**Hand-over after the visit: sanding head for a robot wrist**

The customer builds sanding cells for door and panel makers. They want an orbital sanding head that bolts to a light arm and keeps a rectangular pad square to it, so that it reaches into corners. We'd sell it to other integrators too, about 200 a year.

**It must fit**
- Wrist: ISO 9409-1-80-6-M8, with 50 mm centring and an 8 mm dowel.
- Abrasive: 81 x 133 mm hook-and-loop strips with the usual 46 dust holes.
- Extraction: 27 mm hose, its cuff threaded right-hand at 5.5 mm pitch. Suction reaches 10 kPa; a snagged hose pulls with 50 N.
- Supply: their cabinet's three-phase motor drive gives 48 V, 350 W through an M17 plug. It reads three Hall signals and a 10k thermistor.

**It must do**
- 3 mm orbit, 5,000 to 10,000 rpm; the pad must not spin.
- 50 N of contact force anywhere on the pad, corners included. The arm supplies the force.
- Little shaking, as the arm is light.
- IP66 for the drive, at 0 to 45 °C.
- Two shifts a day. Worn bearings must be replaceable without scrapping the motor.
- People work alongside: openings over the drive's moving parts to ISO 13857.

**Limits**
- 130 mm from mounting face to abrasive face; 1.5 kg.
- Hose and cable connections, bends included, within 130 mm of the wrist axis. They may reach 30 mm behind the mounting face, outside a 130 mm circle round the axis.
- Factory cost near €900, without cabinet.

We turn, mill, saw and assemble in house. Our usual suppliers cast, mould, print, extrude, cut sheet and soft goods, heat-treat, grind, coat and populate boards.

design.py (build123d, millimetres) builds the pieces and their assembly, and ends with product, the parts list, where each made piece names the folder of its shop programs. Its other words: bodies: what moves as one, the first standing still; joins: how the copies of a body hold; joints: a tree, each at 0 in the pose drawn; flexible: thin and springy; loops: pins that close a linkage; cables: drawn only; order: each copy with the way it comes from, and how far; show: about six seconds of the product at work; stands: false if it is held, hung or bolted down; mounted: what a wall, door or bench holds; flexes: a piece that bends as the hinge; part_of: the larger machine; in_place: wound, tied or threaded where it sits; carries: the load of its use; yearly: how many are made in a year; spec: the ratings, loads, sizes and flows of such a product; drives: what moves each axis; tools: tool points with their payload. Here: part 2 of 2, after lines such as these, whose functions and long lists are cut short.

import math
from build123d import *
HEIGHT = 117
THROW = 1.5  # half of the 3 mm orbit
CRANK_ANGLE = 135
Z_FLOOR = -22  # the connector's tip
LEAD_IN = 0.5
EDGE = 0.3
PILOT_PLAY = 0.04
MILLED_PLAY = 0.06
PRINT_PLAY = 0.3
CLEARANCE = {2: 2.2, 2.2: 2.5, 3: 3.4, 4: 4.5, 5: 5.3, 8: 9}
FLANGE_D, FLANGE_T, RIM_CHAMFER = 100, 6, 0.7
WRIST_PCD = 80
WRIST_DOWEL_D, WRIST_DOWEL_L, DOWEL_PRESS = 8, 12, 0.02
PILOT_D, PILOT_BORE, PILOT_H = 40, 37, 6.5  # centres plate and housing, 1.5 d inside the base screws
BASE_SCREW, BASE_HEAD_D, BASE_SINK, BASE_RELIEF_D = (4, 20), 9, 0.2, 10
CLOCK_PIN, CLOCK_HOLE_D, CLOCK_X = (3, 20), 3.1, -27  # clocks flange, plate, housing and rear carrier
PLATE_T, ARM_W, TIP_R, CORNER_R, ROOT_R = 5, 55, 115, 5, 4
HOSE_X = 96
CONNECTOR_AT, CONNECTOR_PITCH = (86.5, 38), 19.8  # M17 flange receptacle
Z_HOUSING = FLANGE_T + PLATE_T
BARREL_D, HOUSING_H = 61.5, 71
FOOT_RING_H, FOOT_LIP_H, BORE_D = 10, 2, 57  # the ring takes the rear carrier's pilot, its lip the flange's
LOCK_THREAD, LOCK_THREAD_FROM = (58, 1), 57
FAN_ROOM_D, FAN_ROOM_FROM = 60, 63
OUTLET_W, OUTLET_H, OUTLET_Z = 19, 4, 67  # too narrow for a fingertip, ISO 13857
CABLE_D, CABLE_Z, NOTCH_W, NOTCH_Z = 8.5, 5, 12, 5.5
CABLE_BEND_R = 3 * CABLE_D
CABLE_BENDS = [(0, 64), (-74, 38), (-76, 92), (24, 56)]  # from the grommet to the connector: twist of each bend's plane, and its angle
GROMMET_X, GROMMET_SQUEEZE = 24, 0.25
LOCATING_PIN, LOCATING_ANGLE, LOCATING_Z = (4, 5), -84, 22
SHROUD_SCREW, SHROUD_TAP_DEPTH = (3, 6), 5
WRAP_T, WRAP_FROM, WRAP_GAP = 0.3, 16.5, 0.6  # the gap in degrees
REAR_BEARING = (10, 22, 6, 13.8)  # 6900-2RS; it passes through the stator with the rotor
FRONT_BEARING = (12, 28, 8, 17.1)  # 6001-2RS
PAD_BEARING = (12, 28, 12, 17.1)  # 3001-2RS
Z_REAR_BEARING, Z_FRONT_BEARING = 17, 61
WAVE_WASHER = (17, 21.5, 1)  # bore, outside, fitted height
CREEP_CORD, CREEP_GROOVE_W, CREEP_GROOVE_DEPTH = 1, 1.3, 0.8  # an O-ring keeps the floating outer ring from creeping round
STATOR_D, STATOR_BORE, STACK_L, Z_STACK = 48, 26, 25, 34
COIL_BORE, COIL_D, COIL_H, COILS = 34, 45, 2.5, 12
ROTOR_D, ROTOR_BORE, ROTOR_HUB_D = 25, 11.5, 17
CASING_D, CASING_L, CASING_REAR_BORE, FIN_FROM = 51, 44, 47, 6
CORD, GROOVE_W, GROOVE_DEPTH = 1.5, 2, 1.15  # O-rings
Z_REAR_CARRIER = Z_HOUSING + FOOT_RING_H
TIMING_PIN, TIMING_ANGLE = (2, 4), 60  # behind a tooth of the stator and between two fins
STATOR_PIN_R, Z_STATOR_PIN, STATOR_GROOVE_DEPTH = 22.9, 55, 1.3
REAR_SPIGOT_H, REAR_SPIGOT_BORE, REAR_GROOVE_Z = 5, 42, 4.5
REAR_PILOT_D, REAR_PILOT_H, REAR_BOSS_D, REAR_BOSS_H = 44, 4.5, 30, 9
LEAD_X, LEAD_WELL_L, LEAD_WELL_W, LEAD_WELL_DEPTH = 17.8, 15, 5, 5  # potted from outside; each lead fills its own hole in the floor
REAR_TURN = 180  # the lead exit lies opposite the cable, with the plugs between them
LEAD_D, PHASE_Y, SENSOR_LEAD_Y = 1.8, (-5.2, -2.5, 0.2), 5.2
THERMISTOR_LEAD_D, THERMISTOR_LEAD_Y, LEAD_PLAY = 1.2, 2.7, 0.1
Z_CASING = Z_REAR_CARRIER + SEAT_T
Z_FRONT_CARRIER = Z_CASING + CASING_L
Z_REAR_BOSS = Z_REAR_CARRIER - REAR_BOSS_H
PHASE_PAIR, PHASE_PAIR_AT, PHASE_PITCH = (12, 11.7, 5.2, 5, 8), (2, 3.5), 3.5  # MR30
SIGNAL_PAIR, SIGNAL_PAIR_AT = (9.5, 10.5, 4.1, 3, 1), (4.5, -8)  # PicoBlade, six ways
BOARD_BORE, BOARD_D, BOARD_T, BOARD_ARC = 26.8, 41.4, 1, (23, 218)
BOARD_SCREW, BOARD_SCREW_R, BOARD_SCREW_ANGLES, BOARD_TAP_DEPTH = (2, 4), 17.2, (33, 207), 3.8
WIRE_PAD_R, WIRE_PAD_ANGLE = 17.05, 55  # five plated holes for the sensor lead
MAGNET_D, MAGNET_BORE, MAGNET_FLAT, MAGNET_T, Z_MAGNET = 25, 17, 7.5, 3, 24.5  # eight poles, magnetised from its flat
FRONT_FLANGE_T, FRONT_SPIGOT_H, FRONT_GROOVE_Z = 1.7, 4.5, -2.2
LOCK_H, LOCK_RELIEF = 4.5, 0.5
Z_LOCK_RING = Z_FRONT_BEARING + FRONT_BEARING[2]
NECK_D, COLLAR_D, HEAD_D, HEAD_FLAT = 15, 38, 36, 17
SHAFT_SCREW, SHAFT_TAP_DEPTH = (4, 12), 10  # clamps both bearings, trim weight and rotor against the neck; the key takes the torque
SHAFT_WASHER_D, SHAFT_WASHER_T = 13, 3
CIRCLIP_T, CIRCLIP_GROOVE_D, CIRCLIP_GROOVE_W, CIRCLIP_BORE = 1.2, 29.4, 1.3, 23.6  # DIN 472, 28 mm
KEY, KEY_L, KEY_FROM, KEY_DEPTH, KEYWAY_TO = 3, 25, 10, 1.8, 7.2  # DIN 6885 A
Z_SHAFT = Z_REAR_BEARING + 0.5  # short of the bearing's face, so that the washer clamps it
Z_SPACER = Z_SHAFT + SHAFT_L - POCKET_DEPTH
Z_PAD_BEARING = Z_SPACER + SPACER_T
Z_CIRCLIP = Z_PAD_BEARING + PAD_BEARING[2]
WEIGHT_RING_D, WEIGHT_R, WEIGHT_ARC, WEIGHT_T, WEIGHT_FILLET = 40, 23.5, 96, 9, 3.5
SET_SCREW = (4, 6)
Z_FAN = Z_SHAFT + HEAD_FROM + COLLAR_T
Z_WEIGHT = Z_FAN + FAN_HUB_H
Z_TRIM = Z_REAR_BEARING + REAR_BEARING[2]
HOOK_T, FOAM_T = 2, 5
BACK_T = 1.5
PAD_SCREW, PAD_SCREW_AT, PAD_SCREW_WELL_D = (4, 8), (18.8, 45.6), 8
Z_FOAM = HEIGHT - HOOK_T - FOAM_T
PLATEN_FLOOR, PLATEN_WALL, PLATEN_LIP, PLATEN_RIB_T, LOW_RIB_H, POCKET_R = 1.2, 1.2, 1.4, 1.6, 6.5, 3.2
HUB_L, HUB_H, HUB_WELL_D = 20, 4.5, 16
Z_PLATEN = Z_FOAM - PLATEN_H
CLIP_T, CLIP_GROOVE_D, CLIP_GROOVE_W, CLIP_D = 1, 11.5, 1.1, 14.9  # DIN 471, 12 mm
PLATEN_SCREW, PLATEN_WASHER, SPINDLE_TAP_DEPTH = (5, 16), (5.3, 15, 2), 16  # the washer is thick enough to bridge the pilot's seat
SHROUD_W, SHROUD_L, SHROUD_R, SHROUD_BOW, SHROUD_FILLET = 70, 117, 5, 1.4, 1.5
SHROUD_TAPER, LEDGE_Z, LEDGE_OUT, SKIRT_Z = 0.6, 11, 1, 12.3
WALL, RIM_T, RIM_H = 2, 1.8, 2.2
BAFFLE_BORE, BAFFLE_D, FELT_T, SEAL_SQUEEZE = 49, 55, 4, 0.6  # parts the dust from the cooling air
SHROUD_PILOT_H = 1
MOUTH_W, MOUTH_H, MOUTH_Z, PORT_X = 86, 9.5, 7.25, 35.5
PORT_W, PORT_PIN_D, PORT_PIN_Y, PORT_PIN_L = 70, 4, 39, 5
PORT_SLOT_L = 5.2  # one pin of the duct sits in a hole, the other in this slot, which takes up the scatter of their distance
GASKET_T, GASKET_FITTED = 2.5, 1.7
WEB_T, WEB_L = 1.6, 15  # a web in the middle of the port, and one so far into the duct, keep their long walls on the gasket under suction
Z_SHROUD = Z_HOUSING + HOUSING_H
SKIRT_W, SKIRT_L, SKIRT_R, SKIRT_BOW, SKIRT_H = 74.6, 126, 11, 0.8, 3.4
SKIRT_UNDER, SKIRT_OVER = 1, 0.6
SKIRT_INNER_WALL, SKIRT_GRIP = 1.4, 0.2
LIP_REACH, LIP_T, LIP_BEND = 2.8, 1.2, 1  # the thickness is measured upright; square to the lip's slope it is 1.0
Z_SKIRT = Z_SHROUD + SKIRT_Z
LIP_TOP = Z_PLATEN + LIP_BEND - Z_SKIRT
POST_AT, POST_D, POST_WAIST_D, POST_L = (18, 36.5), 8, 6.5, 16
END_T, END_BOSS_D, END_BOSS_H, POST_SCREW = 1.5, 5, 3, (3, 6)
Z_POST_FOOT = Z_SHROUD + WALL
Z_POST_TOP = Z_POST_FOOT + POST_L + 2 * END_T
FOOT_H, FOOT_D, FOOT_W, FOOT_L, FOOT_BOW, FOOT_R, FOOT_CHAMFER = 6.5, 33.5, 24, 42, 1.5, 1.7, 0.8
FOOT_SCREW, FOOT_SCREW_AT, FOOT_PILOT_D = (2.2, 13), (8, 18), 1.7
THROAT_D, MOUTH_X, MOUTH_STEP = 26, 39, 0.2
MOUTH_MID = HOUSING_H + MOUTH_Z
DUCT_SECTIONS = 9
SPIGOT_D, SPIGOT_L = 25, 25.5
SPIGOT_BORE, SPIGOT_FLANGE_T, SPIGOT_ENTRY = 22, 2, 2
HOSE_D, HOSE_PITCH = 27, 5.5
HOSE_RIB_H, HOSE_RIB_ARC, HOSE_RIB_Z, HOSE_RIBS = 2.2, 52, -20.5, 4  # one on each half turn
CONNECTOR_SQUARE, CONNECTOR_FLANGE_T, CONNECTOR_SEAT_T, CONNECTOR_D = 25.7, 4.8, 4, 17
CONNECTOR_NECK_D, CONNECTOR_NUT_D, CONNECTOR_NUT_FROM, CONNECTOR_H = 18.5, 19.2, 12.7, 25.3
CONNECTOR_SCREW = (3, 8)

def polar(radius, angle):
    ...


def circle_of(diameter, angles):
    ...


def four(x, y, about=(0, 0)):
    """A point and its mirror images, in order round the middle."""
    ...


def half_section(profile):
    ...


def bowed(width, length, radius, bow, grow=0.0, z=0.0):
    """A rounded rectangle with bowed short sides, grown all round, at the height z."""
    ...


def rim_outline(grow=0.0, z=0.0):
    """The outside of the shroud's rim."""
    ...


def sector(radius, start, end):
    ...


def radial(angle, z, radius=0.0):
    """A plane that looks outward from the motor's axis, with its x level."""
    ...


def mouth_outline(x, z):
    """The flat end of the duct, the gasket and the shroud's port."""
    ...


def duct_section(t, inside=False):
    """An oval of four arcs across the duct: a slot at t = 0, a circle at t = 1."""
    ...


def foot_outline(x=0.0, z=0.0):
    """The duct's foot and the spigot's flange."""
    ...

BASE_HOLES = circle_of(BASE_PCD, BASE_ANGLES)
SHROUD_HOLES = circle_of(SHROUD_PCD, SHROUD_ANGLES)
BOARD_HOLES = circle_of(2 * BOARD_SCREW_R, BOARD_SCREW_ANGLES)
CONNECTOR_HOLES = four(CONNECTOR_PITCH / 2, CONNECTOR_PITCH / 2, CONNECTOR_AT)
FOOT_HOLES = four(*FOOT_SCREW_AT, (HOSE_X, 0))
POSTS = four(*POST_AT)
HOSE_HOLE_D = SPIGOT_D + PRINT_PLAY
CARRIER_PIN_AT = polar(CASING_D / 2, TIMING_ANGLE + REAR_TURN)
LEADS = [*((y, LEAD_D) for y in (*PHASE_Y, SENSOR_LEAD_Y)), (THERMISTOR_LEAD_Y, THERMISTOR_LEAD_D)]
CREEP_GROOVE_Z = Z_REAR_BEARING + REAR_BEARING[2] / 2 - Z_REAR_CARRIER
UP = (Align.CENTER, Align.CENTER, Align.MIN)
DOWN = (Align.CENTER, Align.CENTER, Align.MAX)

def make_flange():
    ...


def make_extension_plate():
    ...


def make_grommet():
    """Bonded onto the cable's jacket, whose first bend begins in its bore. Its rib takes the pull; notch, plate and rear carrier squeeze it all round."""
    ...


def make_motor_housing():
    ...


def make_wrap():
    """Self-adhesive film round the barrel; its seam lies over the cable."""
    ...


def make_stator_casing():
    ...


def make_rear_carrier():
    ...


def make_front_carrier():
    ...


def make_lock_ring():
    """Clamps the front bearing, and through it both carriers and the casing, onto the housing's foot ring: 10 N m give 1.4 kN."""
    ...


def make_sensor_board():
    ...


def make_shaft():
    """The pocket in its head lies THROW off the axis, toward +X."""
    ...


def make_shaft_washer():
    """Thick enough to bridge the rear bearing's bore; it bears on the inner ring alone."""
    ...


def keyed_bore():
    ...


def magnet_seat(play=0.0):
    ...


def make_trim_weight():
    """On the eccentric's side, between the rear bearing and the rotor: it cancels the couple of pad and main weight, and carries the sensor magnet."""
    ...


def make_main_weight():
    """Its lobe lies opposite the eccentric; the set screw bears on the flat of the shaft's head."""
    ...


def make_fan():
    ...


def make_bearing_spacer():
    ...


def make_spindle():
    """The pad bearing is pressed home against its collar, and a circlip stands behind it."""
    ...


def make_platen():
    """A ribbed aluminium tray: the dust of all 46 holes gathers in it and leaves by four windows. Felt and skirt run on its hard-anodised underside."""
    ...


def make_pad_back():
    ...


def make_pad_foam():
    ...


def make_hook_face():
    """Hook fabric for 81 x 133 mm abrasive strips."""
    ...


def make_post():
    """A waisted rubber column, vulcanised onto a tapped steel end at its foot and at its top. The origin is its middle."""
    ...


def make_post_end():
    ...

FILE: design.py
# ======== Dust extraction

def make_shroud():
    baffle_h = Z_PLATEN + SEAL_SQUEEZE - FELT_T - Z_SHROUD
    with BuildPart() as part:
        loft([rim_outline(SHROUD_TAPER), rim_outline(z=LEDGE_Z)], ruled=True)
        fillet(part.faces().sort_by(Axis.Z)[0].edges(), SHROUD_FILLET)
        extrude(rim_outline(LEDGE_OUT, LEDGE_Z), SKIRT_Z - LEDGE_Z, dir=(0, 0, 1))
        extrude(rim_outline(z=SKIRT_Z), RIM_H, dir=(0, 0, 1))
        extrude(mouth_outline(PORT_X, MOUTH_Z), PORT_X - BAFFLE_D / 2, dir=(-1, 0, 0))
        extrude(rim_outline(-RIM_T, WALL), SKIRT_Z + RIM_H, dir=(0, 0, 1), mode=Mode.SUBTRACT)
        with BuildSketch(radial(0, MOUTH_Z, PORT_X)):
            SlotOverall(PORT_W, MOUTH_H - 2 * WALL)
            Rectangle(WEB_T, MOUTH_H, mode=Mode.SUBTRACT)
            with Locations((-PORT_PIN_Y, 0)):
                Circle((PORT_PIN_D + PRINT_PLAY) / 2)
            with Locations((PORT_PIN_Y, 0)):
                SlotOverall(PORT_SLOT_L, PORT_PIN_D + PRINT_PLAY)
        extrude(amount=BAFFLE_D / 2 - PORT_X, mode=Mode.SUBTRACT)
        Box(SHROUD_W / 2 - WALL, WEB_T, LEDGE_Z, align=(Align.MIN, Align.CENTER, Align.MIN))
        Cylinder(BAFFLE_D / 2, baffle_h, align=UP)
        Cone((FAN_ROOM_D - PRINT_PLAY) / 2 - EDGE, (FAN_ROOM_D - PRINT_PLAY) / 2, SHROUD_PILOT_H, align=DOWN)
        Hole(BAFFLE_BORE / 2)
        with Locations(SHROUD_HOLES + POSTS):
            Hole(CLEARANCE[SHROUD_SCREW[0]] / 2)
    return part.part


def lip_outline(reach, z):
    """The inside of the skirt, so far in along its lip."""
    return bowed(SHROUD_W, SHROUD_L, SHROUD_R + reach, SHROUD_BOW, -SHROUD_TAPER - RIM_T - SKIRT_INNER_WALL - reach, z)


def make_skirt():
    """Grips the shroud's rim. The platen bends its lip down with about 7 N, so that it stays closed at 10 kPa of suction."""
    band = lambda z, grow=0: bowed(SKIRT_W, SKIRT_L, SKIRT_R, SKIRT_BOW, grow, z)
    with BuildPart() as part:
        loft([band(0, -SKIRT_UNDER), band(SKIRT_UNDER), band(SKIRT_H - SKIRT_OVER), band(SKIRT_H, -SKIRT_OVER)], ruled=True)
        loft([lip_outline(0, SKIRT_H), lip_outline(LIP_REACH, LIP_TOP)], ruled=True)
        loft([lip_outline(0, 0), lip_outline(0, SKIRT_H - LIP_T), lip_outline(LIP_REACH, LIP_TOP - LIP_T), lip_outline(LIP_REACH, LIP_TOP)], ruled=True, mode=Mode.SUBTRACT)
        with BuildSketch():
            add(rim_outline(-SKIRT_GRIP))
            add(rim_outline(SKIRT_GRIP - RIM_T), mode=Mode.SUBTRACT)
        extrude(amount=RIM_H, dir=(0, 0, 1), mode=Mode.SUBTRACT)
    return part.part


def make_felt_ring():
    """Soft wool felt of 0.16 g/cm3, squeezed 15%: it presses with about 15 N. What air passes it is sucked toward the dust."""
    with BuildPart() as part:
        Cylinder(BAFFLE_D / 2, FELT_T, align=UP)
        Hole(BAFFLE_BORE / 2)
    return part.part


def make_duct():
    """Its origin is on the motor's axis, in the face that stands on the plate."""
    stations = [k / (DUCT_SECTIONS - 1) for k in range(DUCT_SECTIONS)]
    face_x = PORT_X + GASKET_FITTED
    with BuildPart() as part:
        extrude(foot_outline(HOSE_X), FOOT_H, dir=(0, 0, 1))
        chamfer(part.faces().sort_by(Axis.Z)[-1].edges(), FOOT_CHAMFER)
        with Locations((HOSE_X, 0)):
            Hole(SPIGOT_BORE / 2)
            Cylinder(HOSE_HOLE_D / 2, SPIGOT_ENTRY + PRINT_PLAY, align=UP, mode=Mode.SUBTRACT)
        with Locations(FOOT_HOLES):
            Hole(FOOT_PILOT_D / 2)
        with BuildPart():
            loft([duct_section(t) for t in stations])
            with BuildPart(mode=Mode.SUBTRACT):
                loft([duct_section(t, inside=True) for t in stations])
                with Locations((face_x, 0, 0)):
                    Box(WEB_L, WEB_T, HEIGHT, align=(Align.MIN, Align.CENTER, Align.MIN), mode=Mode.SUBTRACT)
        with BuildSketch(radial(0, MOUTH_MID, face_x)):
            SlotOverall(MOUTH_W, MOUTH_H)
            SlotOverall(PORT_W, MOUTH_H - 2 * WALL, mode=Mode.SUBTRACT)
            Rectangle(WEB_T, MOUTH_H - WALL)
        extrude(amount=MOUTH_X - face_x)
        with BuildSketch(radial(0, MOUTH_MID, face_x)):
            with Locations(four(PORT_PIN_Y, 0)):
                Circle(PORT_PIN_D / 2)
        extrude(amount=-PORT_PIN_L)
        chamfer(part.faces().filter_by(Axis.X).group_by(Axis.X)[0].edges(), LEAD_IN)
    return part.part


def make_duct_gasket():
    with BuildPart() as part:
        with BuildSketch():
            SlotOverall(MOUTH_W, MOUTH_H)
            SlotOverall(PORT_W, MOUTH_H - 2 * WALL, mode=Mode.SUBTRACT)
            with Locations(four(PORT_PIN_Y, 0)):
                Circle(PORT_PIN_D / 2, mode=Mode.SUBTRACT)
        extrude(amount=GASKET_T)
    return part.part


def rib_section(angle, sunk):
    """Across the spigot's right-hand thread, so far round from the middle of its lowest rib."""
    with BuildSketch(Plane.XZ.rotated((0, 0, angle - 90))) as sketch:
        with Locations(((HOSE_D - HOSE_RIB_H) / 2 - sunk, HOSE_RIB_Z + HOSE_PITCH * angle / 360)):
            Circle(HOSE_RIB_H / 2)
    return sketch.sketch


def make_hose_spigot():
    """The cuff of a 27 mm extraction hose is screwed onto its ribs, which lie on one helix and run out at both ends."""
    r, top = SPIGOT_D / 2, PLATE_T + SPIGOT_ENTRY
    with BuildPart() as part:
        revolve(half_section([(0, -SPIGOT_L), (r, -SPIGOT_L, RIM_CHAMFER), (r, top, LEAD_IN), (0, top)]), Axis.Z)
        extrude(foot_outline(), SPIGOT_FLANGE_T, dir=(0, 0, -1))
        for k in range(HOSE_RIBS):
            loft([rib_section(180 * k + HOSE_RIB_ARC * step / 8, HOSE_RIB_H / 2 * (abs(step) == 4)) for step in range(-4, 5)])
        Hole(SPIGOT_BORE / 2)
        with Locations(four(*FOOT_SCREW_AT)):
            Hole(CLEARANCE[FOOT_SCREW[0]] / 2)
    return part.part


# ======== Bought parts

def make_stator():
    """The groove in its back marks the first tooth of phase U. A thermistor is wound into its rear coil ends."""
    with BuildPart() as part:
        Cylinder((STATOR_D - PILOT_PLAY) / 2, STACK_L, align=UP)
        Hole(STATOR_BORE / 2)
        with Locations((STATOR_D / 2, 0)):
            Box(2 * STATOR_GROOVE_DEPTH, TIMING_PIN[0] + MILLED_PLAY, STACK_L, align=UP, mode=Mode.SUBTRACT)
        with BuildSketch(Plane.XY.offset(-COIL_H)):
            with PolarLocations((COIL_BORE + COIL_D) / 4, COILS):
                RectangleRounded((COIL_D - COIL_BORE) / 2, COIL_BORE * math.pi / COILS - 0.5, 2)
        extrude(amount=STACK_L + 2 * COIL_H)
    return part.part


def make_rotor():
    """Its keyway lies under the middle of a north pole."""
    with BuildPart() as part:
        Cylinder(ROTOR_D / 2, STACK_L, align=UP)
        Cylinder(ROTOR_HUB_D / 2, Z_FRONT_BEARING - Z_STACK, align=UP)
        extrude(keyed_bore(), Z_FRONT_BEARING - Z_STACK, mode=Mode.SUBTRACT)
        with Locations((0, 0, STACK_L)):
            Cylinder(FRONT_BEARING[0] / 2 + 0.1, STACK_L, align=UP, mode=Mode.SUBTRACT)
    return part.part


def make_sensor_magnet():
    with BuildPart() as part:
        Cylinder(MAGNET_D / 2, MAGNET_T, align=UP)
        extrude(magnet_seat(), MAGNET_T, dir=(0, 0, 1), mode=Mode.SUBTRACT)
    return part.part


def make_ring(bore, outside, height):
    with BuildPart() as part:
        Cylinder(outside / 2, height, align=UP)
        Hole(bore / 2)
    return part.part


def raceway(radius, width):
    """The track of the balls, as points of a rising profile."""
    return [(radius, width / 2 - 1.5), (radius - 0.8, width / 2 - 0.7), (radius - 0.8, width / 2 + 0.7), (radius, width / 2 + 1.5)]


def make_inner_ring(sizes):
    bore, _, width, shoulder = sizes
    with BuildPart() as part:
        revolve(half_section([(bore / 2, 0, EDGE), (shoulder / 2, 0), *raceway(shoulder / 2, width), (shoulder / 2, width), (bore / 2, width, EDGE)]), Axis.Z)
    return part.part


def make_outer_ring(sizes):
    _, outside, width, shoulder = sizes
    inside, seal = shoulder / 2 + 0.1, (shoulder + outside) / 4
    with BuildPart() as part:
        revolve(half_section([(outside / 2, 0, EDGE), (seal, 0), (seal, EDGE), (inside, EDGE), *raceway(inside, width),
                              (inside, width - EDGE), (seal, width - EDGE), (seal, width), (outside / 2, width, EDGE)]), Axis.Z)
    return part.part


def make_o_ring(bore):
    """Stretched into its groove, midway between the root and the bore that it seals, and squeezed 23%."""
    with BuildPart() as part:
        Torus((bore - GROOVE_DEPTH) / 2, CORD / 2)
    return part.part


def make_creep_ring():
    """Lies in the groove of the rear bearing's seat, squeezed 20%."""
    with BuildPart() as part:
        Torus((REAR_BEARING[1] + CREEP_GROOVE_DEPTH) / 2, CREEP_CORD / 2)
    return part.part


def make_spindle_clip():
    with BuildPart() as part:
        with BuildSketch():
            Circle(CLIP_D / 2)
            with Locations(circle_of(CLIP_D, (-20, 20))):
                Circle(1.6)
                Circle(0.85, mode=Mode.SUBTRACT)
            Circle(CLIP_GROOVE_D / 2, mode=Mode.SUBTRACT)
            add(sector(CLIP_D, -6, 6), mode=Mode.SUBTRACT)
        extrude(amount=CLIP_T)
    return part.part


def make_circlip():
    with BuildPart() as part:
        with BuildSketch():
            Circle(CIRCLIP_GROOVE_D / 2)
            Circle(CIRCLIP_BORE / 2, mode=Mode.SUBTRACT)
            lugs = circle_of(CIRCLIP_BORE, (-22, 22))
            with Locations(lugs):
                Circle(2.1)
                Circle(1, mode=Mode.SUBTRACT)
            add(sector(CIRCLIP_GROOVE_D, -12, 12), mode=Mode.SUBTRACT)
        extrude(amount=CIRCLIP_T)
    return part.part


def make_key():
    with BuildPart() as part:
        with BuildSketch():
            SlotOverall(KEY_L, KEY, rotation=90)
        extrude(amount=KEY)
    return part.part


def make_dowel(diameter, length):
    with BuildPart() as part:
        revolve(half_section([(0, 0), (diameter / 2, 0, diameter / 10), (diameter / 2, length, diameter / 10), (0, length)]), Axis.Z)
    return part.part


SCREW_HEADS = {  # standard and size: diameter, height, key
    ("ISO7380", 3): (5.7, 1.65, 2), ("ISO7380", 4): (7.6, 2.2, 2.5), ("ISO7380", 5): (9.5, 2.75, 3),
    ("ISO7045", 2): (4, 1.6, 1.9), ("ISO4762", 3): (5.5, 3, 2.5), ("TAPPING", 2.2): (4.2, 1.8, 1.9),
    ("ISO10642", 4): (8.96, 0, 2.5), ("ISO4026", 4): (4, 0, 2),
}


def make_screw(standard, size, length):
    head_d, head_h, key = SCREW_HEADS[standard, size]
    r, head_r = size / 2, head_d / 2
    with BuildPart() as part:
        if head_h:
            revolve(half_section([(0, -length), (r, -length, 0.12 * size), (r, 0), (0, 0)]), Axis.Z)
            Cylinder(head_r, head_h, align=UP)
            fillet(part.edges().group_by(Axis.Z)[-1], head_h * {"ISO7380": 0.85, "ISO4762": 0.1}.get(standard, 0.5))
        else:
            sunk = [(r, r - head_r)] if head_r > r else []
            revolve(half_section([(0, -length), (r, -length, 0.12 * size), *sunk, (head_r, 0), (0, 0)]), Axis.Z)
        with BuildSketch(Plane.XY.offset(head_h)):
            if standard in ("ISO7045", "TAPPING"):
                Rectangle(key, key / 4)
                Rectangle(key / 4, key)
            else:
                RegularPolygon(key / 2, 6, major_radius=False)
        extrude(amount=-0.45 * size, mode=Mode.SUBTRACT)
    return part.part


def make_connector():
    """M17 flange receptacle with a cable clamp: four power and six signal pins."""
    tip = Z_FLOOR - Z_HOUSING
    corners = four(CONNECTOR_PITCH / 2, CONNECTOR_PITCH / 2)
    with BuildPart() as part:
        with BuildSketch():
            RectangleRounded(CONNECTOR_SQUARE, CONNECTOR_SQUARE, 1)
        extrude(amount=CONNECTOR_FLANGE_T)
        with BuildSketch(Plane.XY.offset(CONNECTOR_SEAT_T)):
            with Locations(corners):
                RectangleRounded(6.6, 6.6, 1.5)
        extrude(amount=CONNECTOR_FLANGE_T, mode=Mode.SUBTRACT)
        with Locations(corners):
            Hole(CLEARANCE[CONNECTOR_SCREW[0]] / 2)
        with BuildSketch():
            Circle(CONNECTOR_NECK_D / 2)
            Rectangle(CONNECTOR_SQUARE, CONNECTOR_D - 1, mode=Mode.INTERSECT)
        extrude(amount=CONNECTOR_NUT_FROM)
        revolve(half_section([(0, 0), (10.5, 0), (10.5, CONNECTOR_FLANGE_T + 0.8, EDGE), (0, CONNECTOR_FLANGE_T + 0.8)]), Axis.Z)
        revolve(half_section([(0, CONNECTOR_NUT_FROM), (CONNECTOR_NUT_D / 2, CONNECTOR_NUT_FROM, EDGE), (CONNECTOR_NUT_D / 2, CONNECTOR_H, 1.3), (0, CONNECTOR_H)]), Axis.Z)
        with Locations([(0, side * (CONNECTOR_NUT_D - 0.7), CONNECTOR_H) for side in (1, -1)]):
            Box(CONNECTOR_NUT_D, CONNECTOR_NUT_D, 6, align=DOWN, mode=Mode.SUBTRACT)
        with Locations((0, 0, CONNECTOR_H)):
            Cylinder(CABLE_D / 2 + 0.1, 6, align=DOWN, mode=Mode.SUBTRACT)
        revolve(half_section([(0, 0), (CONNECTOR_D / 2, 0), (CONNECTOR_D / 2, tip, EDGE), (7.2, tip, EDGE), (7.2, tip + 14), (0, tip + 14)]), Axis.Z)
        with BuildSketch(Plane.XY.offset(tip + 14)):
            with PolarLocations(4.6, 4, start_angle=30, angular_range=160):
                Circle(0.5)
            with PolarLocations(4.6, 6, start_angle=200, angular_range=168):
                Circle(0.3)
            with Locations((0, 7.2)):
                Rectangle(1.6, 2)  # coding key
        extrude(amount=-9)
    return part.part


def make_potting():
    with BuildPart() as part:
        with BuildSketch():
            SlotOverall(LEAD_WELL_L, LEAD_WELL_W, rotation=90)
            for y, diameter in LEADS:
                with Locations((0, y)):
                    Circle(diameter / 2, mode=Mode.SUBTRACT)
        extrude(amount=LEAD_WELL_DEPTH)
    return part.part


def plug_nose(pair):
    """The keyed section that enters the socket. The origin is the socket's mouth, in the face that it hangs from."""
    _, width, height, *_ = pair
    with BuildSketch(radial(0, -height / 2)) as sketch:
        Rectangle(width - 1.4, height - 1.2)
        chamfer(sketch.vertices().group_by(Axis.Y)[0], 0.8)
    return sketch.sketch


def make_inline_socket(pair):
    length, width, height, nose, _ = pair
    with BuildPart() as part:
        Box(length, width, height, align=(Align.MAX, Align.CENTER, Align.MAX))
        extrude(plug_nose(pair), nose, dir=(-1, 0, 0), mode=Mode.SUBTRACT)
    return part.part


def make_inline_plug(pair):
    _, width, height, nose, grip = pair
    with BuildPart() as part:
        with Locations((0, 0, -height / 2)):
            Box(grip, width - EDGE, height - EDGE, align=(Align.MIN, Align.CENTER, Align.CENTER))
        extrude(plug_nose(pair), nose, dir=(-1, 0, 0))
    return part.part


# ======== Assembly

HEAD = Pos(0, 0, -Z_FLOOR)
CRANK = HEAD * Rot(0, 0, CRANK_ANGLE)
OFFSET = polar(THROW, CRANK_ANGLE)
ORBIT = HEAD * Pos(*OFFSET, 0)
FLIP = Rot(180, 0, 0)
POST_LEAN = Rot(0, 0, CRANK_ANGLE) * Rot(0, math.degrees(math.atan(THROW / POST_L)), 0)
REAR = HEAD * Rot(0, 0, REAR_TURN)
TIMED = HEAD * Rot(0, 0, TIMING_ANGLE)
REAR_O_RING, FRONT_O_RING = CASING_REAR_BORE - 2 * CORD, STATOR_D - 2 * CORD

if __name__ == "__main__":
    post, post_end = make_post(), make_post_end()
    base_screw = make_screw("ISO10642", *BASE_SCREW)
    board_screw = make_screw("ISO7045", *BOARD_SCREW)
    shroud_screw = make_screw("ISO7380", *SHROUD_SCREW)
    post_screw = make_screw("ISO7380", *POST_SCREW)
    pad_screw = make_screw("ISO7380", *PAD_SCREW)
    foot_screw = make_screw("TAPPING", *FOOT_SCREW)
    connector_screw = make_screw("ISO4762", *CONNECTOR_SCREW)
    timing_pin = make_dowel(*TIMING_PIN)

    assembly = Compound(children=[
        HEAD * make_flange(),  # Flange-1
        HEAD * Pos(WRIST_PCD / 2, 0, FLANGE_T - WRIST_DOWEL_L) * make_dowel(WRIST_DOWEL_D, WRIST_DOWEL_L),  # Wrist dowel-1
        HEAD * Pos(0, 0, FLANGE_T) * make_extension_plate(),  # Extension plate-1
        HEAD * Pos(0, 0, Z_HOUSING) * make_motor_housing(),  # Motor housing-1
        *[HEAD * Pos(x, y, BASE_SINK) * FLIP * base_screw for x, y in BASE_HOLES],  # Base screw
        HEAD * Pos(CLOCK_X, 0, Z_CASING - EDGE - CLOCK_PIN[1]) * make_dowel(*CLOCK_PIN),  # Clocking pin-1
        HEAD * radial(LOCATING_ANGLE, Z_HOUSING + LOCATING_Z, BARREL_D / 2 - LOCATING_PIN[1]).location * make_dowel(*LOCATING_PIN),  # Locating pin-1
        HEAD * Pos(0, 0, Z_HOUSING + WRAP_FROM) * make_wrap(),  # Wrap-1
        HEAD * Pos(0, 0, Z_HOUSING) * make_grommet(),  # Grommet-1
        HEAD * Pos(*CONNECTOR_AT, Z_HOUSING) * make_connector(),  # Connector-1
        *[HEAD * Pos(x, y, Z_HOUSING + CONNECTOR_SEAT_T) * connector_screw for x, y in CONNECTOR_HOLES],  # Connector screw

        REAR * Pos(0, 0, Z_REAR_CARRIER) * make_rear_carrier(),  # Rear carrier-1
        HEAD * Pos(0, 0, Z_REAR_CARRIER + REAR_GROOVE_Z) * make_o_ring(CASING_REAR_BORE),  # Rear O-ring-1
        HEAD * Pos(0, 0, Z_REAR_BEARING - WAVE_WASHER[2]) * make_ring(*WAVE_WASHER),  # Wave washer-1
        HEAD * Pos(0, 0, Z_REAR_CARRIER + CREEP_GROOVE_Z) * make_creep_ring(),  # Bearing O-ring-1
        HEAD * Pos(0, 0, Z_REAR_BEARING) * make_outer_ring(REAR_BEARING),  # Rear bearing outer ring-1
        REAR * Pos(LEAD_X, 0, Z_REAR_CARRIER - REAR_PILOT_H) * make_potting(),  # Potting-1
        HEAD * Pos(*PHASE_PAIR_AT, Z_REAR_BOSS) * make_inline_socket(PHASE_PAIR),  # Phase socket-1
        HEAD * Pos(*PHASE_PAIR_AT, Z_REAR_BOSS) * make_inline_plug(PHASE_PAIR),  # Phase plug-1
        HEAD * Pos(*SIGNAL_PAIR_AT, Z_REAR_BOSS) * make_inline_socket(SIGNAL_PAIR),  # Signal socket-1
        HEAD * Pos(*SIGNAL_PAIR_AT, Z_REAR_BOSS) * make_inline_plug(SIGNAL_PAIR),  # Signal plug-1
        REAR * Pos(0, 0, Z_CASING) * make_sensor_board(),  # Sensor board-1
        *[REAR * Pos(x, y, Z_CASING + BOARD_T) * board_screw for x, y in BOARD_HOLES],  # Board screw
        REAR * Pos(*CARRIER_PIN_AT, Z_REAR_CARRIER + EDGE) * timing_pin,  # Timing pin-1
        TIMED * radial(0, Z_STATOR_PIN, STATOR_PIN_R).location * timing_pin,  # Timing pin-2
        TIMED * Pos(0, 0, Z_CASING) * make_stator_casing(),  # Stator casing-1
        TIMED * Pos(0, 0, Z_STACK) * make_stator(),  # Stator-1
        HEAD * Pos(0, 0, Z_FRONT_CARRIER) * make_front_carrier(),  # Front carrier-1
        HEAD * Pos(0, 0, Z_FRONT_CARRIER + FRONT_GROOVE_Z) * make_o_ring(STATOR_D),  # Front O-ring-1
        HEAD * Pos(0, 0, Z_FRONT_BEARING) * make_outer_ring(FRONT_BEARING),  # Front bearing outer ring-1
        HEAD * Pos(0, 0, Z_LOCK_RING) * make_lock_ring(),  # Lock ring-1

        CRANK * Pos(0, 0, Z_SHAFT) * make_shaft(),  # Shaft-1
        CRANK * Pos(0, 0, Z_REAR_BEARING - SHAFT_WASHER_T + BASE_SINK) * FLIP * make_screw("ISO10642", *SHAFT_SCREW),  # Shaft screw-1
        CRANK * Pos(0, 0, Z_REAR_BEARING - SHAFT_WASHER_T) * make_shaft_washer(),  # Shaft washer-1
        CRANK * Pos(0, 0, Z_REAR_BEARING) * make_inner_ring(REAR_BEARING),  # Rear bearing inner ring-1
        CRANK * Pos(0, 0, Z_MAGNET) * make_sensor_magnet(),  # Sensor magnet-1
        CRANK * Pos(0, 0, Z_TRIM) * make_trim_weight(),  # Trim weight-1
        CRANK * radial(0, Z_SHAFT + KEY_FROM + KEY_L / 2, ROTOR_BORE / 2 - KEY_DEPTH).location * make_key(),  # Key-1
        CRANK * Pos(0, 0, Z_STACK) * make_rotor(),  # Rotor-1
        CRANK * Pos(0, 0, Z_FRONT_BEARING) * make_inner_ring(FRONT_BEARING),  # Front bearing inner ring-1
        CRANK * Pos(0, 0, Z_FAN) * make_fan(),  # Fan-1
        CRANK * Pos(0, 0, Z_WEIGHT) * Rot(0, 0, 180) * make_main_weight(),  # Main weight-1
        CRANK * radial(180, Z_WEIGHT + WEIGHT_T / 2, HEAD_FLAT + SET_SCREW[1]).location * make_screw("ISO4026", *SET_SCREW),  # Set screw-1
        ORBIT * Pos(0, 0, Z_SPACER) * make_bearing_spacer(),  # Bearing spacer-1
        ORBIT * Pos(0, 0, Z_PAD_BEARING) * make_outer_ring(PAD_BEARING),  # Pad bearing outer ring-1
        ORBIT * Pos(0, 0, Z_CIRCLIP) * make_circlip(),  # Retaining ring-1

        ORBIT * Pos(0, 0, Z_PAD_BEARING) * make_inner_ring(PAD_BEARING),  # Pad bearing inner ring-1
        ORBIT * Pos(0, 0, Z_PAD_BEARING - CLIP_GROOVE_W) * make_spindle_clip(),  # Spindle circlip-1
        ORBIT * Pos(0, 0, Z_CIRCLIP) * make_spindle(),  # Spindle-1
        ORBIT * Pos(0, 0, Z_PLATEN) * make_platen(),  # Platen-1
        ORBIT * Pos(0, 0, Z_PLATEN + HUB_H) * make_ring(*PLATEN_WASHER),  # Platen washer-1
        ORBIT * Pos(0, 0, Z_PLATEN + HUB_H + PLATEN_WASHER[2]) * make_screw("ISO7380", *PLATEN_SCREW),  # Platen screw-1
        ORBIT * Pos(0, 0, Z_FOAM - BACK_T) * make_pad_back(),  # Pad back-1
        ORBIT * Pos(0, 0, Z_FOAM) * make_pad_foam(),  # Pad foam-1
        ORBIT * Pos(0, 0, HEIGHT - HOOK_T) * make_hook_face(),  # Hook face-1
        *[ORBIT * Pos(x, y, Z_FOAM) * pad_screw for x, y in four(*PAD_SCREW_AT)],  # Pad screw

        *[HEAD * Pos(x + OFFSET[0] / 2, y + OFFSET[1] / 2, (Z_POST_FOOT + Z_POST_TOP) / 2) * POST_LEAN * post for x, y in POSTS],  # Post
        *[HEAD * Pos(x, y, Z_POST_FOOT) * post_end for x, y in POSTS],  # Post end
        *[ORBIT * Pos(x, y, Z_POST_TOP) * FLIP * post_end for x, y in POSTS],  # Post end
        *[HEAD * Pos(x, y, Z_SHROUD) * FLIP * post_screw for x, y in POSTS],  # Post screw
        *[ORBIT * Pos(x, y, Z_PLATEN + LOW_RIB_H) * post_screw for x, y in POSTS],  # Post screw

        HEAD * Pos(0, 0, Z_SHROUD) * make_shroud(),  # Shroud-1
        *[HEAD * Pos(x, y, Z_SHROUD + WALL) * shroud_screw for x, y in SHROUD_HOLES],  # Shroud screw
        HEAD * Pos(0, 0, Z_SKIRT) * make_skirt(),  # Skirt-1
        HEAD * Pos(0, 0, Z_PLATEN + SEAL_SQUEEZE - FELT_T) * make_felt_ring(),  # Felt ring-1
        HEAD * radial(0, Z_SHROUD + MOUTH_Z, PORT_X + (GASKET_FITTED - GASKET_T) / 2).location * make_duct_gasket(),  # Duct gasket-1
        HEAD * Pos(0, 0, Z_HOUSING) * make_duct(),  # Duct-1
        HEAD * Pos(HOSE_X, 0, FLANGE_T) * make_hose_spigot(),  # Hose spigot-1
        *[HEAD * Pos(x, y, FLANGE_T - SPIGOT_FLANGE_T) * FLIP * foot_screw for x, y in FOOT_HOLES],  # Foot screw
    ])


# ======== Product

def at(x, y, z):
    """A point given from the mounting face, in the product's frame."""
    return [x, y, z - Z_FLOOR]


def copies(name, first, last):
    return [f"{name}-{k}" for k in range(first, last + 1)]

def made(name, material, finish, **more):
    return {name: {"folder": name.lower().replace(" ", "_"), "material": material, "finish": finish, **more}}


def standard(kind, size):
    return {"bought": f"{kind} {'M' * (kind not in ('TAPPING', 'ISO2338'))}{size[0]}x{size[1]}", "finish": "stainless steel"}


def bearing(name, kind, *grams):
    return {f"{name} bearing {ring} ring": {"bought": kind, "finish": "steel", "material": "bearing steel 100Cr6", "grams": mass}
            for ring, mass in zip(("inner", "outer"), grams)}


def thread(male, size, pitch, start, end):
    return {"male": male, "d": size, "pitch": pitch, "from": list(start), "to": list(end)}


def put(names, side=None, travel=30):
    return {"put": [names] if isinstance(names, str) else names, **({"from": list(side), "travel": travel} if side else {})}


def way(*stations):
    """A cable's stations, each a point and a direction."""
    return [["frame", at(*point), list(direction)] for point, direction in stations]


def cable_arch(parts=8):
    """The motor cable's stations, from the end of its jacket through its bends into the connector's clamp."""
    point, heading, inward = Vector(GROMMET_X, 0, Z_HOUSING + CABLE_Z), Vector(1, 0, 0), Vector(ABOVE)
    stations = [(point, heading)]
    for twist, angle in CABLE_BENDS:
        inward = inward.rotate(Axis((0, 0, 0), heading), twist)
        centre, axis = point + inward * CABLE_BEND_R, Axis((0, 0, 0), heading.cross(inward))
        for _ in range(parts):
            heading, inward = heading.rotate(axis, angle / parts), inward.rotate(axis, angle / parts)
            point = centre - inward * CABLE_BEND_R
            stations.append((point, heading))
    return way(*stations)


def cable_lead(diameter, finish, from_y, pair, pair_at, y):
    """From the end of the jacket, down between the flange's pilot and the rear carrier's boss, to the back of its plug."""
    (_, _, height, _, grip), inward = pair, (-1, 0, 0)
    gap_r, gap_y = (PILOT_BORE + REAR_BOSS_D) / 4, (from_y + 2 * y) / 3
    return {"d": diameter, "finish": finish, "through": way(
        ((GROMMET_X, from_y, Z_LEADS), inward), ((math.sqrt(gap_r ** 2 - gap_y ** 2), gap_y, FLANGE_T + PILOT_H - EDGE), (-1, (y - from_y) / 8, -0.7)),
        ((pair_at[0] + grip, y, Z_REAR_BOSS - height / 2), inward))}


def motor_lead(diameter, finish, pair, pair_at, y, exit_y, *onward):
    """From the back of its socket up through the potting, and on."""
    length, _, height, *_ = pair
    z = Z_REAR_BOSS - height / 2
    return {"d": diameter, "finish": finish, "through": way(
        ((pair_at[0] - length, y, z), (-1, 0, 0)), ((2.2 - LEAD_X, (y - 2 * exit_y) / 3, z + 2), (-1, -(y + exit_y) / 6, 1)),
        ((-LEAD_X, -exit_y, Z_REAR_CARRIER - REAR_PILOT_H), ABOVE), ((-LEAD_X, -exit_y, Z_CASING), ABOVE), *onward)}


ABOVE, BELOW = (0, 0, 1), (0, 0, -1)
ALUMINIUM, DARK_GREY, YELLOW = "aluminium 6061-T6", "#434246 plastic", "#ffc22e plastic"
MOTOR = "frameless brushless motor 48 V 350 W, 48 x 25 mm, 8 poles, with a 10k thermistor in the winding"
PHASE_CONNECTOR = "MR30 three-pole in-line socket and keyed plug, 15 A"
SIGNAL_CONNECTOR = "PicoBlade six-way in-line socket and keyed plug"
Z_LEADS = Z_REAR_CARRIER - REAR_PILOT_H - 1.1  # close under the rear carrier's pilot
JACKET_Y = (2.85, 0.95, -0.95, -2.9)  # where the three phases and the sensor lead leave the jacket
PHASES = [(f"{colour} plastic", PHASE_PAIR_AT[1] + k * PHASE_PITCH) for colour, k in (("red", 1), ("blue", 0), ("black", -1))]
SENSOR_EXIT, WIRE_PADS = Vector(-LEAD_X, -SENSOR_LEAD_Y), Vector(polar(WIRE_PAD_R, WIRE_PAD_ANGLE + REAR_TURN))
ARCH, ARCH_TOP = WIRE_PADS - SENSOR_EXIT, (WIRE_PADS + SENSOR_EXIT) / 2  # the sensor lead arches from its hole to the board, under the coil ends

product = {
    "name": "Robot-mounted orbital sander",
    "yearly": 200,
    "pieces": {
        **made("Flange", ALUMINIUM, "aluminium"),
        **made("Extension plate", ALUMINIUM, "aluminium"),
        **made("Motor housing", ALUMINIUM, "aluminium", threads=[thread(False, *LOCK_THREAD, (0, 0, FAN_ROOM_FROM), (0, 0, LOCK_THREAD_FROM))]),
        **made("Grommet", "rubber NBR", "black rubber"),
        **made("Wrap", "PET", YELLOW, flexible=True),
        **made("Stator casing", "aluminium 6063-T6", "aluminium"),
        **made("Rear carrier", ALUMINIUM, "aluminium"),
        **made("Front carrier", ALUMINIUM, "aluminium"),
        **made("Lock ring", ALUMINIUM, "aluminium", threads=[thread(True, *LOCK_THREAD, (0, 0, LOCK_H), (0, 0, LOCK_RELIEF))]),
        **made("Sensor board", "FR4", "green plastic"),
        **made("Shaft", "alloy steel 42CrMo4", "nickel"),
        **made("Trim weight", "brass C360", "brass"),
        **made("Main weight", "brass C360", "brass"),
        **made("Fan", "PA12", DARK_GREY),
        **made("Bearing spacer", "stainless steel 304", "stainless steel"),
        **made("Spindle", "stainless steel 303", "stainless steel"),
        **made("Platen", ALUMINIUM, "#363538 anodised"),
        **made("Pad back", "phenolic laminate", "black plastic"),
        **made("Pad foam", "foam", YELLOW),
        **made("Hook face", "fabric", "#222022 fabric"),
        **made("Post", "rubber NR", "black rubber"),
        **made("Post end", "stainless steel 303", "stainless steel"),
        **made("Shroud", "PA12", DARK_GREY),
        **made("Skirt", "rubber NBR", "#3c3b3e rubber"),
        **made("Felt ring", "felt", "grey felt"),
        **made("Duct", "PA12", DARK_GREY),
        **made("Duct gasket", "foam", "#3c3b3e rubber"),
        **made("Hose spigot", "PA12", DARK_GREY),
        **made("Shaft washer", "stainless steel 303", "stainless steel"),
        "Stator": {"bought": MOTOR, "finish": "copper", "material": "steel", "grams": 215},
        "Rotor": {"bought": MOTOR, "finish": "steel", "material": "steel", "grams": 73},
        "Sensor magnet": {"bought": "bonded neodymium ring magnet 25 x 17 x 3 with a flat in its bore, 8 poles on its faces", "finish": "blackened steel", "grams": 5},
        **bearing("Rear", "sealed ball bearing 6900-2RS 10x22x6", 3, 7),
        **bearing("Front", "sealed ball bearing 6001-2RS 12x28x8", 6, 15),
        **bearing("Pad", "sealed double-row ball bearing 3001-2RS 12x28x12", 9, 21),
        "Wave washer": {"bought": "wave washer 17 x 21.5 x 0.3, 2 mm free, for 22 mm bearings", "finish": "blackened steel", "material": "spring steel", "grams": 0.5},
        "Spindle circlip": {"bought": "DIN 471 external circlip 12 x 1", "finish": "stainless steel", "material": "stainless spring steel 1.4122", "grams": 0.5, "flexible": True},
        "Retaining ring": {"bought": "DIN 472 internal circlip 28 x 1.2", "finish": "stainless steel", "material": "stainless spring steel 1.4122", "grams": 1.8, "flexible": True},
        "Key": {"bought": f"DIN 6885 A parallel key {KEY} x {KEY} x {KEY_L}", "finish": "steel", "material": "steel C45", "grams": 1.7},
        "Rear O-ring": {"bought": f"ORING {REAR_O_RING:g}x{CORD}", "material": "rubber NBR"},
        "Front O-ring": {"bought": f"ORING {FRONT_O_RING:g}x{CORD}", "material": "rubber NBR"},
        "Bearing O-ring": {"bought": f"ORING {REAR_BEARING[1]}x{CREEP_CORD}", "material": "rubber NBR"},
        "Potting": {"bought": "polyurethane potting resin", "finish": "black plastic", "material": "resin", "grams": 0.3},
        "Connector": {"bought": "M17 flange receptacle with cable clamp, 4 x 14 A and 6 signal pins, IP67", "finish": "nickel", "material": "zinc", "grams": 45},
        "Phase socket": {"bought": PHASE_CONNECTOR, "finish": YELLOW, "material": "PA6", "grams": 1.2},
        "Phase plug": {"bought": PHASE_CONNECTOR, "finish": YELLOW, "material": "PA6", "grams": 1.2},
        "Signal socket": {"bought": SIGNAL_CONNECTOR, "finish": "white plastic", "material": "PA6", "grams": 0.3},
        "Signal plug": {"bought": SIGNAL_CONNECTOR, "finish": "white plastic", "material": "PA6", "grams": 0.1},
        "Wrist dowel": standard("ISO2338", (WRIST_DOWEL_D, WRIST_DOWEL_L)),
        "Clocking pin": standard("ISO2338", CLOCK_PIN),
        "Locating pin": standard("ISO2338", LOCATING_PIN),
        "Timing pin": standard("ISO2338", TIMING_PIN),
        "Base screw": standard("ISO10642", BASE_SCREW),
        "Connector screw": standard("ISO4762", CONNECTOR_SCREW),
        "Board screw": standard("ISO7045", BOARD_SCREW),
        "Set screw": standard("ISO4026", SET_SCREW),
        "Shaft screw": standard("ISO10642", SHAFT_SCREW),
        "Platen screw": standard("ISO7380", PLATEN_SCREW),
        "Platen washer": {"bought": "DIN 7349 heavy washer M5, 5.3 x 15 x 2", "finish": "stainless steel", "material": "stainless steel 304", "grams": 2.4},
        "Pad screw": standard("ISO7380", PAD_SCREW),
        "Post screw": standard("ISO7380", POST_SCREW),
        "Shroud screw": standard("ISO7380", SHROUD_SCREW),
        "Foot screw": standard("TAPPING", FOOT_SCREW),
    },
    "bodies": {
        "frame": ["Flange-1"],
        "shaft": ["Shaft-1", "Rear bearing inner ring-1", "Sensor magnet-1", "Trim weight-1", "Key-1", "Rotor-1", "Front bearing inner ring-1", "Fan-1",
                  "Shaft washer-1", "Shaft screw-1", "Main weight-1", "Set screw-1", "Bearing spacer-1", "Pad bearing outer ring-1", "Retaining ring-1"],
        "pad": ["Spindle-1", "Pad bearing inner ring-1", "Spindle circlip-1", "Platen-1", "Platen washer-1", "Platen screw-1", "Pad back-1", "Pad foam-1",
                "Hook face-1", *copies("Pad screw", 1, 4), *copies("Post end", 5, 8), *copies("Post screw", 5, 8)],
        **{f"post {k}": [f"Post-{k}"] for k in range(1, 5)},
    },
    # Every screw and the lock ring go in with medium-strength threadlocker; the foot screws hold by the thread that they form.
    # The faces round the plug well and the front bearing's shoulder are laid in non-setting sealant
    "joins": [
        ["Wrist dowel-1", "Flange-1", "press"],
        ["Clocking pin-1", "Motor housing-1", "glue"],
        ["Locating pin-1", "Motor housing-1", "glue"],
        ["Wrap-1", "Motor housing-1", "glue"],
        ["Timing pin-1", "Rear carrier-1", "glue"],
        ["Timing pin-2", "Stator casing-1", "glue"],
        ["Stator-1", "Stator casing-1", "glue"],
        ["Potting-1", "Rear carrier-1", "glue"],
        ["Phase socket-1", "Rear carrier-1", "glue"],
        ["Signal socket-1", "Rear carrier-1", "glue"],
        ["Rear bearing inner ring-1", "Shaft-1", "press"],
        ["Front bearing inner ring-1", "Shaft-1", "press"],
        ["Sensor magnet-1", "Trim weight-1", "glue"],
        ["Retaining ring-1", "Shaft-1", "snap"],
        ["Pad bearing inner ring-1", "Spindle-1", "press"],
        ["Spindle circlip-1", "Spindle-1", "snap"],
        ["Pad foam-1", "Pad back-1", "glue"],
        ["Hook face-1", "Pad foam-1", "glue"],
        *[[f"Post-{k}", f"Post end-{end}", "overmould"] for k in range(1, 5) for end in (k, k + 4)],
        ["Skirt-1", "Shroud-1", "press"],
        ["Felt ring-1", "Shroud-1", "glue"],
    ],
    # The posts hold the platen square. They are bonded and screwed at both ends and bend toward the eccentric, without turning;
    "joints": [
        {"name": "motor", "type": "hinge", "on": "frame", "moves": "shaft", "at": at(0, 0, Z_FRONT_BEARING + FRONT_BEARING[2] / 2), "axis": [0, 0, 1]},
        {"name": "eccentric", "type": "hinge", "on": "shaft", "moves": "pad", "at": at(*OFFSET, Z_PAD_BEARING + PAD_BEARING[2] / 2), "axis": [0, 0, 1]},
        *[{"name": f"post {k}", "type": "hinge", "on": "frame", "moves": f"post {k}", "at": at(x, y, Z_POST_FOOT + END_T + END_BOSS_H / 2), "axis": [0, 0, 1],
           "flexes": f"Post-{k}"} for k, (x, y) in enumerate(POSTS, 1)],
    ],
    "loops": [{"between": [f"post {k}", "pad"], "at": at(x + OFFSET[0], y + OFFSET[1], Z_POST_TOP - END_T - END_BOSS_H / 2), "axis": [0, 0, 1]}
              for k, (x, y) in enumerate(POSTS, 1)],
    # Direct drive: 350 W in at 10,000 rpm, about 84% efficient; the cabinet's drive brakes it electrically.
    "drives": [{"joint": "motor", "by": ["Stator-1", "Rotor-1"], "rated": 0.28, "peak": 0.6, "speed": 60000, "brake": False}],
    "tools": [{"on": "Hook face-1", "at": at(*OFFSET, HEIGHT), "payload_kg": 5}],
    # Supply, all from the cabinet through the M17 connector and the shielded cable:
    #   48 V DC, 7.3 A (14 A peak), fused and switched by the cabinet's three-phase drive -> leads U, V, W, 1 mm2 each -> phase plug -> stator
    #   5 V DC, 30 mA, from the same drive -> signal plug -> five-core sensor lead, soldered into J1 of the sensor board -> three Hall latches
    #   Hall A, B, C -> J1 -> signal plug -> the drive's commutation input
    #   thermistor in the winding -> its own pair -> sixth contact and ground of the signal plug -> the drive's cut-out for overheating
    #   shield and earth -> connector shell -> extension plate and housing
    # The fan is on the shaft. There is no brake and no stop button: the cell's safety relay cuts the drive's 48 V.
    "cables": [
        {"d": CABLE_D, "finish": "black rubber", "through": cable_arch()},
        *[cable_lead(LEAD_D, finish, from_y, PHASE_PAIR, PHASE_PAIR_AT, y) for (finish, y), from_y in zip(PHASES, JACKET_Y)],
        cable_lead(LEAD_D, "grey plastic", JACKET_Y[3], SIGNAL_PAIR, SIGNAL_PAIR_AT, SIGNAL_PAIR_AT[1]),
        *[motor_lead(LEAD_D, finish, PHASE_PAIR, PHASE_PAIR_AT, y, exit_y, ((-LEAD_X, -exit_y, Z_STACK - COIL_H), ABOVE))
          for (finish, y), exit_y in zip(PHASES, PHASE_Y)],
        motor_lead(THERMISTOR_LEAD_D, "white plastic", SIGNAL_PAIR, SIGNAL_PAIR_AT, SIGNAL_PAIR_AT[1] + 3, THERMISTOR_LEAD_Y,
                   ((-LEAD_X, -THERMISTOR_LEAD_Y, Z_STACK - COIL_H), ABOVE)),
        motor_lead(LEAD_D, "grey plastic", SIGNAL_PAIR, SIGNAL_PAIR_AT, SIGNAL_PAIR_AT[1], SENSOR_LEAD_Y,
                   ((ARCH_TOP.X, ARCH_TOP.Y, Z_CASING + BOARD_T / 2 + ARCH.length / 2), tuple(ARCH.normalized())), ((WIRE_PADS.X, WIRE_PADS.Y, Z_CASING + BOARD_T), BELOW)),
    ],
    "order": [
        {"group": "rear end", "steps": [
            put("Rear carrier-1"), put("Timing pin-1", ABOVE), put("Rear O-ring-1", ABOVE), put("Wave washer-1", ABOVE), put("Bearing O-ring-1", ABOVE),
            put("Sensor board-1", ABOVE), put(copies("Board screw", 1, 2), ABOVE)]},
        # the leads are drawn out through their holes as the rear end goes on, and are potted while the casing is still open at the front
        {"group": "casing", "steps": [
            put("Stator casing-1"), put("Timing pin-2", (*polar(1, TIMING_ANGLE), 0)), put("Stator-1", ABOVE, 50), put("@rear end", BELOW),
            {"put": ["Potting-1"], "in_place": "poured"}, put(["Phase socket-1", "Signal socket-1"], BELOW)]},
        {"group": "front end", "steps": [put("Front carrier-1"), put("Front O-ring-1", BELOW)]},
        {"group": "trim", "steps": [put("Trim weight-1"), put("Sensor magnet-1", BELOW)]},
        # nothing is glued to the shaft: it is drawn out of the stator as one, and stripped for new bearings
        {"group": "rotor", "steps": [
            put("Shaft-1"), put("Lock ring-1", BELOW, 70), put(["Front bearing inner ring-1", "Front bearing outer ring-1"], BELOW, 70),
            put("@front end", BELOW, 70), put("Key-1", (*polar(1, CRANK_ANGLE), 0)), put("Rotor-1", BELOW, 60), put("@trim", BELOW),
            put(["Rear bearing inner ring-1", "Rear bearing outer ring-1"], BELOW), put("Shaft washer-1", BELOW), put("Shaft screw-1", BELOW)]},
        {"group": "motor", "steps": [put("@casing"), put("@rotor", ABOVE, 70)]},
        {"group": "spindle", "steps": [
            put("Spindle-1"), put(["Pad bearing inner ring-1", "Pad bearing outer ring-1"], BELOW), put("Spindle circlip-1", BELOW)]},
        # both ends are laid in the mould, and the post is pressed round them
        *[{"group": f"post {k}", "steps": [put(f"Post-{k}"), put(f"Post end-{k}", BELOW, 10), put(f"Post end-{k + 4}", ABOVE, 10)]} for k in range(1, 5)],
        {"group": "shroud", "steps": [put("Shroud-1"), put("Felt ring-1", ABOVE), put("Skirt-1", ABOVE)]},
        {"group": "duct", "steps": [put("Duct-1"), put("Duct gasket-1", (-1, 0, 0))]},
        {"group": "pad", "steps": [put("Pad back-1"), put("Pad foam-1", ABOVE), put("Hook face-1", ABOVE)]},
        {"group": "flange", "steps": [put("Flange-1"), put("Wrist dowel-1", BELOW)]},
        put("Motor housing-1"), put("Clocking pin-1", BELOW), put("Locating pin-1", (*polar(1, LOCATING_ANGLE), 0)),
        put("Wrap-1", BELOW, 70),  # rolled on round the barrel
        put("@motor", ABOVE, 90),  # the lock ring is screwed down with a pin spanner over the last 5 mm
        put("Bearing spacer-1", ABOVE), put("@spindle", ABOVE), put("Retaining ring-1", ABOVE),
        put("Fan-1", ABOVE, 40), put("Main weight-1", ABOVE), put("Set screw-1", (*polar(1, CRANK_ANGLE + 180), 0)),
        *[{"put": [f"{name} plug-1"], "path": [[6, 0, 0], [0, 0, -20]]} for name in ("Phase", "Signal")],
        put("Grommet-1", BELOW), put("Extension plate-1", BELOW), put("@flange", BELOW), put(copies("Base screw", 1, 4), BELOW),
        put("@shroud", ABOVE, 40), put(copies("Shroud screw", 1, 4), ABOVE),
        *[put(f"@post {k}", ABOVE) for k in range(1, 5)], put(copies("Post screw", 1, 4), BELOW),
        put("Platen-1", ABOVE),  # its funnels lean the four posts into their seats
        put("Platen washer-1", ABOVE), put("Platen screw-1", ABOVE), put(copies("Post screw", 5, 8), ABOVE),
        put("Connector-1", ABOVE, 50), put(copies("Connector screw", 1, 4), ABOVE),
        put("@duct", (1, 0, 0), 90), put("Hose spigot-1", BELOW), put(copies("Foot screw", 1, 4), BELOW),
        put("@pad", ABOVE), put(copies("Pad screw", 1, 4), ABOVE),
    ],
    "show": [
        {"move": {"motor": 720}, "seconds": 2},
        {"move": {"motor": 5040}, "seconds": 3, "steady": True},
        {"move": {"motor": 5400}, "seconds": 1},
    ],
    "carries": [{"on": ["Hook face-1"], "newtons": 50}],
    "stands": False,
    "mounted": ["Flange-1"],
    "part_of": "robot sanding cell",
    "spec": {
        "grams": 1300, "volts": 48, "watts": 350, "ip": 66,
        "mates": [["Flange-1", f"PCD {WRIST_PCD}"]],
        "size": [None, None, HEIGHT - Z_FLOOR],
        "loads": [{"on": "Hook face-1", "newtons": 40, "way": [0, 1, 0]}, {"joint": "motor", "newton_metres": 0.6}],  # the grit's drag; the drive's peak
        "flows": [  # dust, sucked by the extractor; cooling air, blown by the fan
            {"of": "air", "bar": 0, "in": at(OFFSET[0] + 5.5, OFFSET[1] + 19, HEIGHT - 1), "out": at(HOSE_X, 0, FLANGE_T - SPIGOT_L + 1), "bore": 4},
            {"of": "air", "bar": 0, "in": at(0, 1.5 - BORE_D / 2, Z_CASING + 2), "out": at(0, -1 - FAN_ROOM_D / 2, Z_HOUSING + OUTLET_Z), "bore": 2},
        ],
    },
}
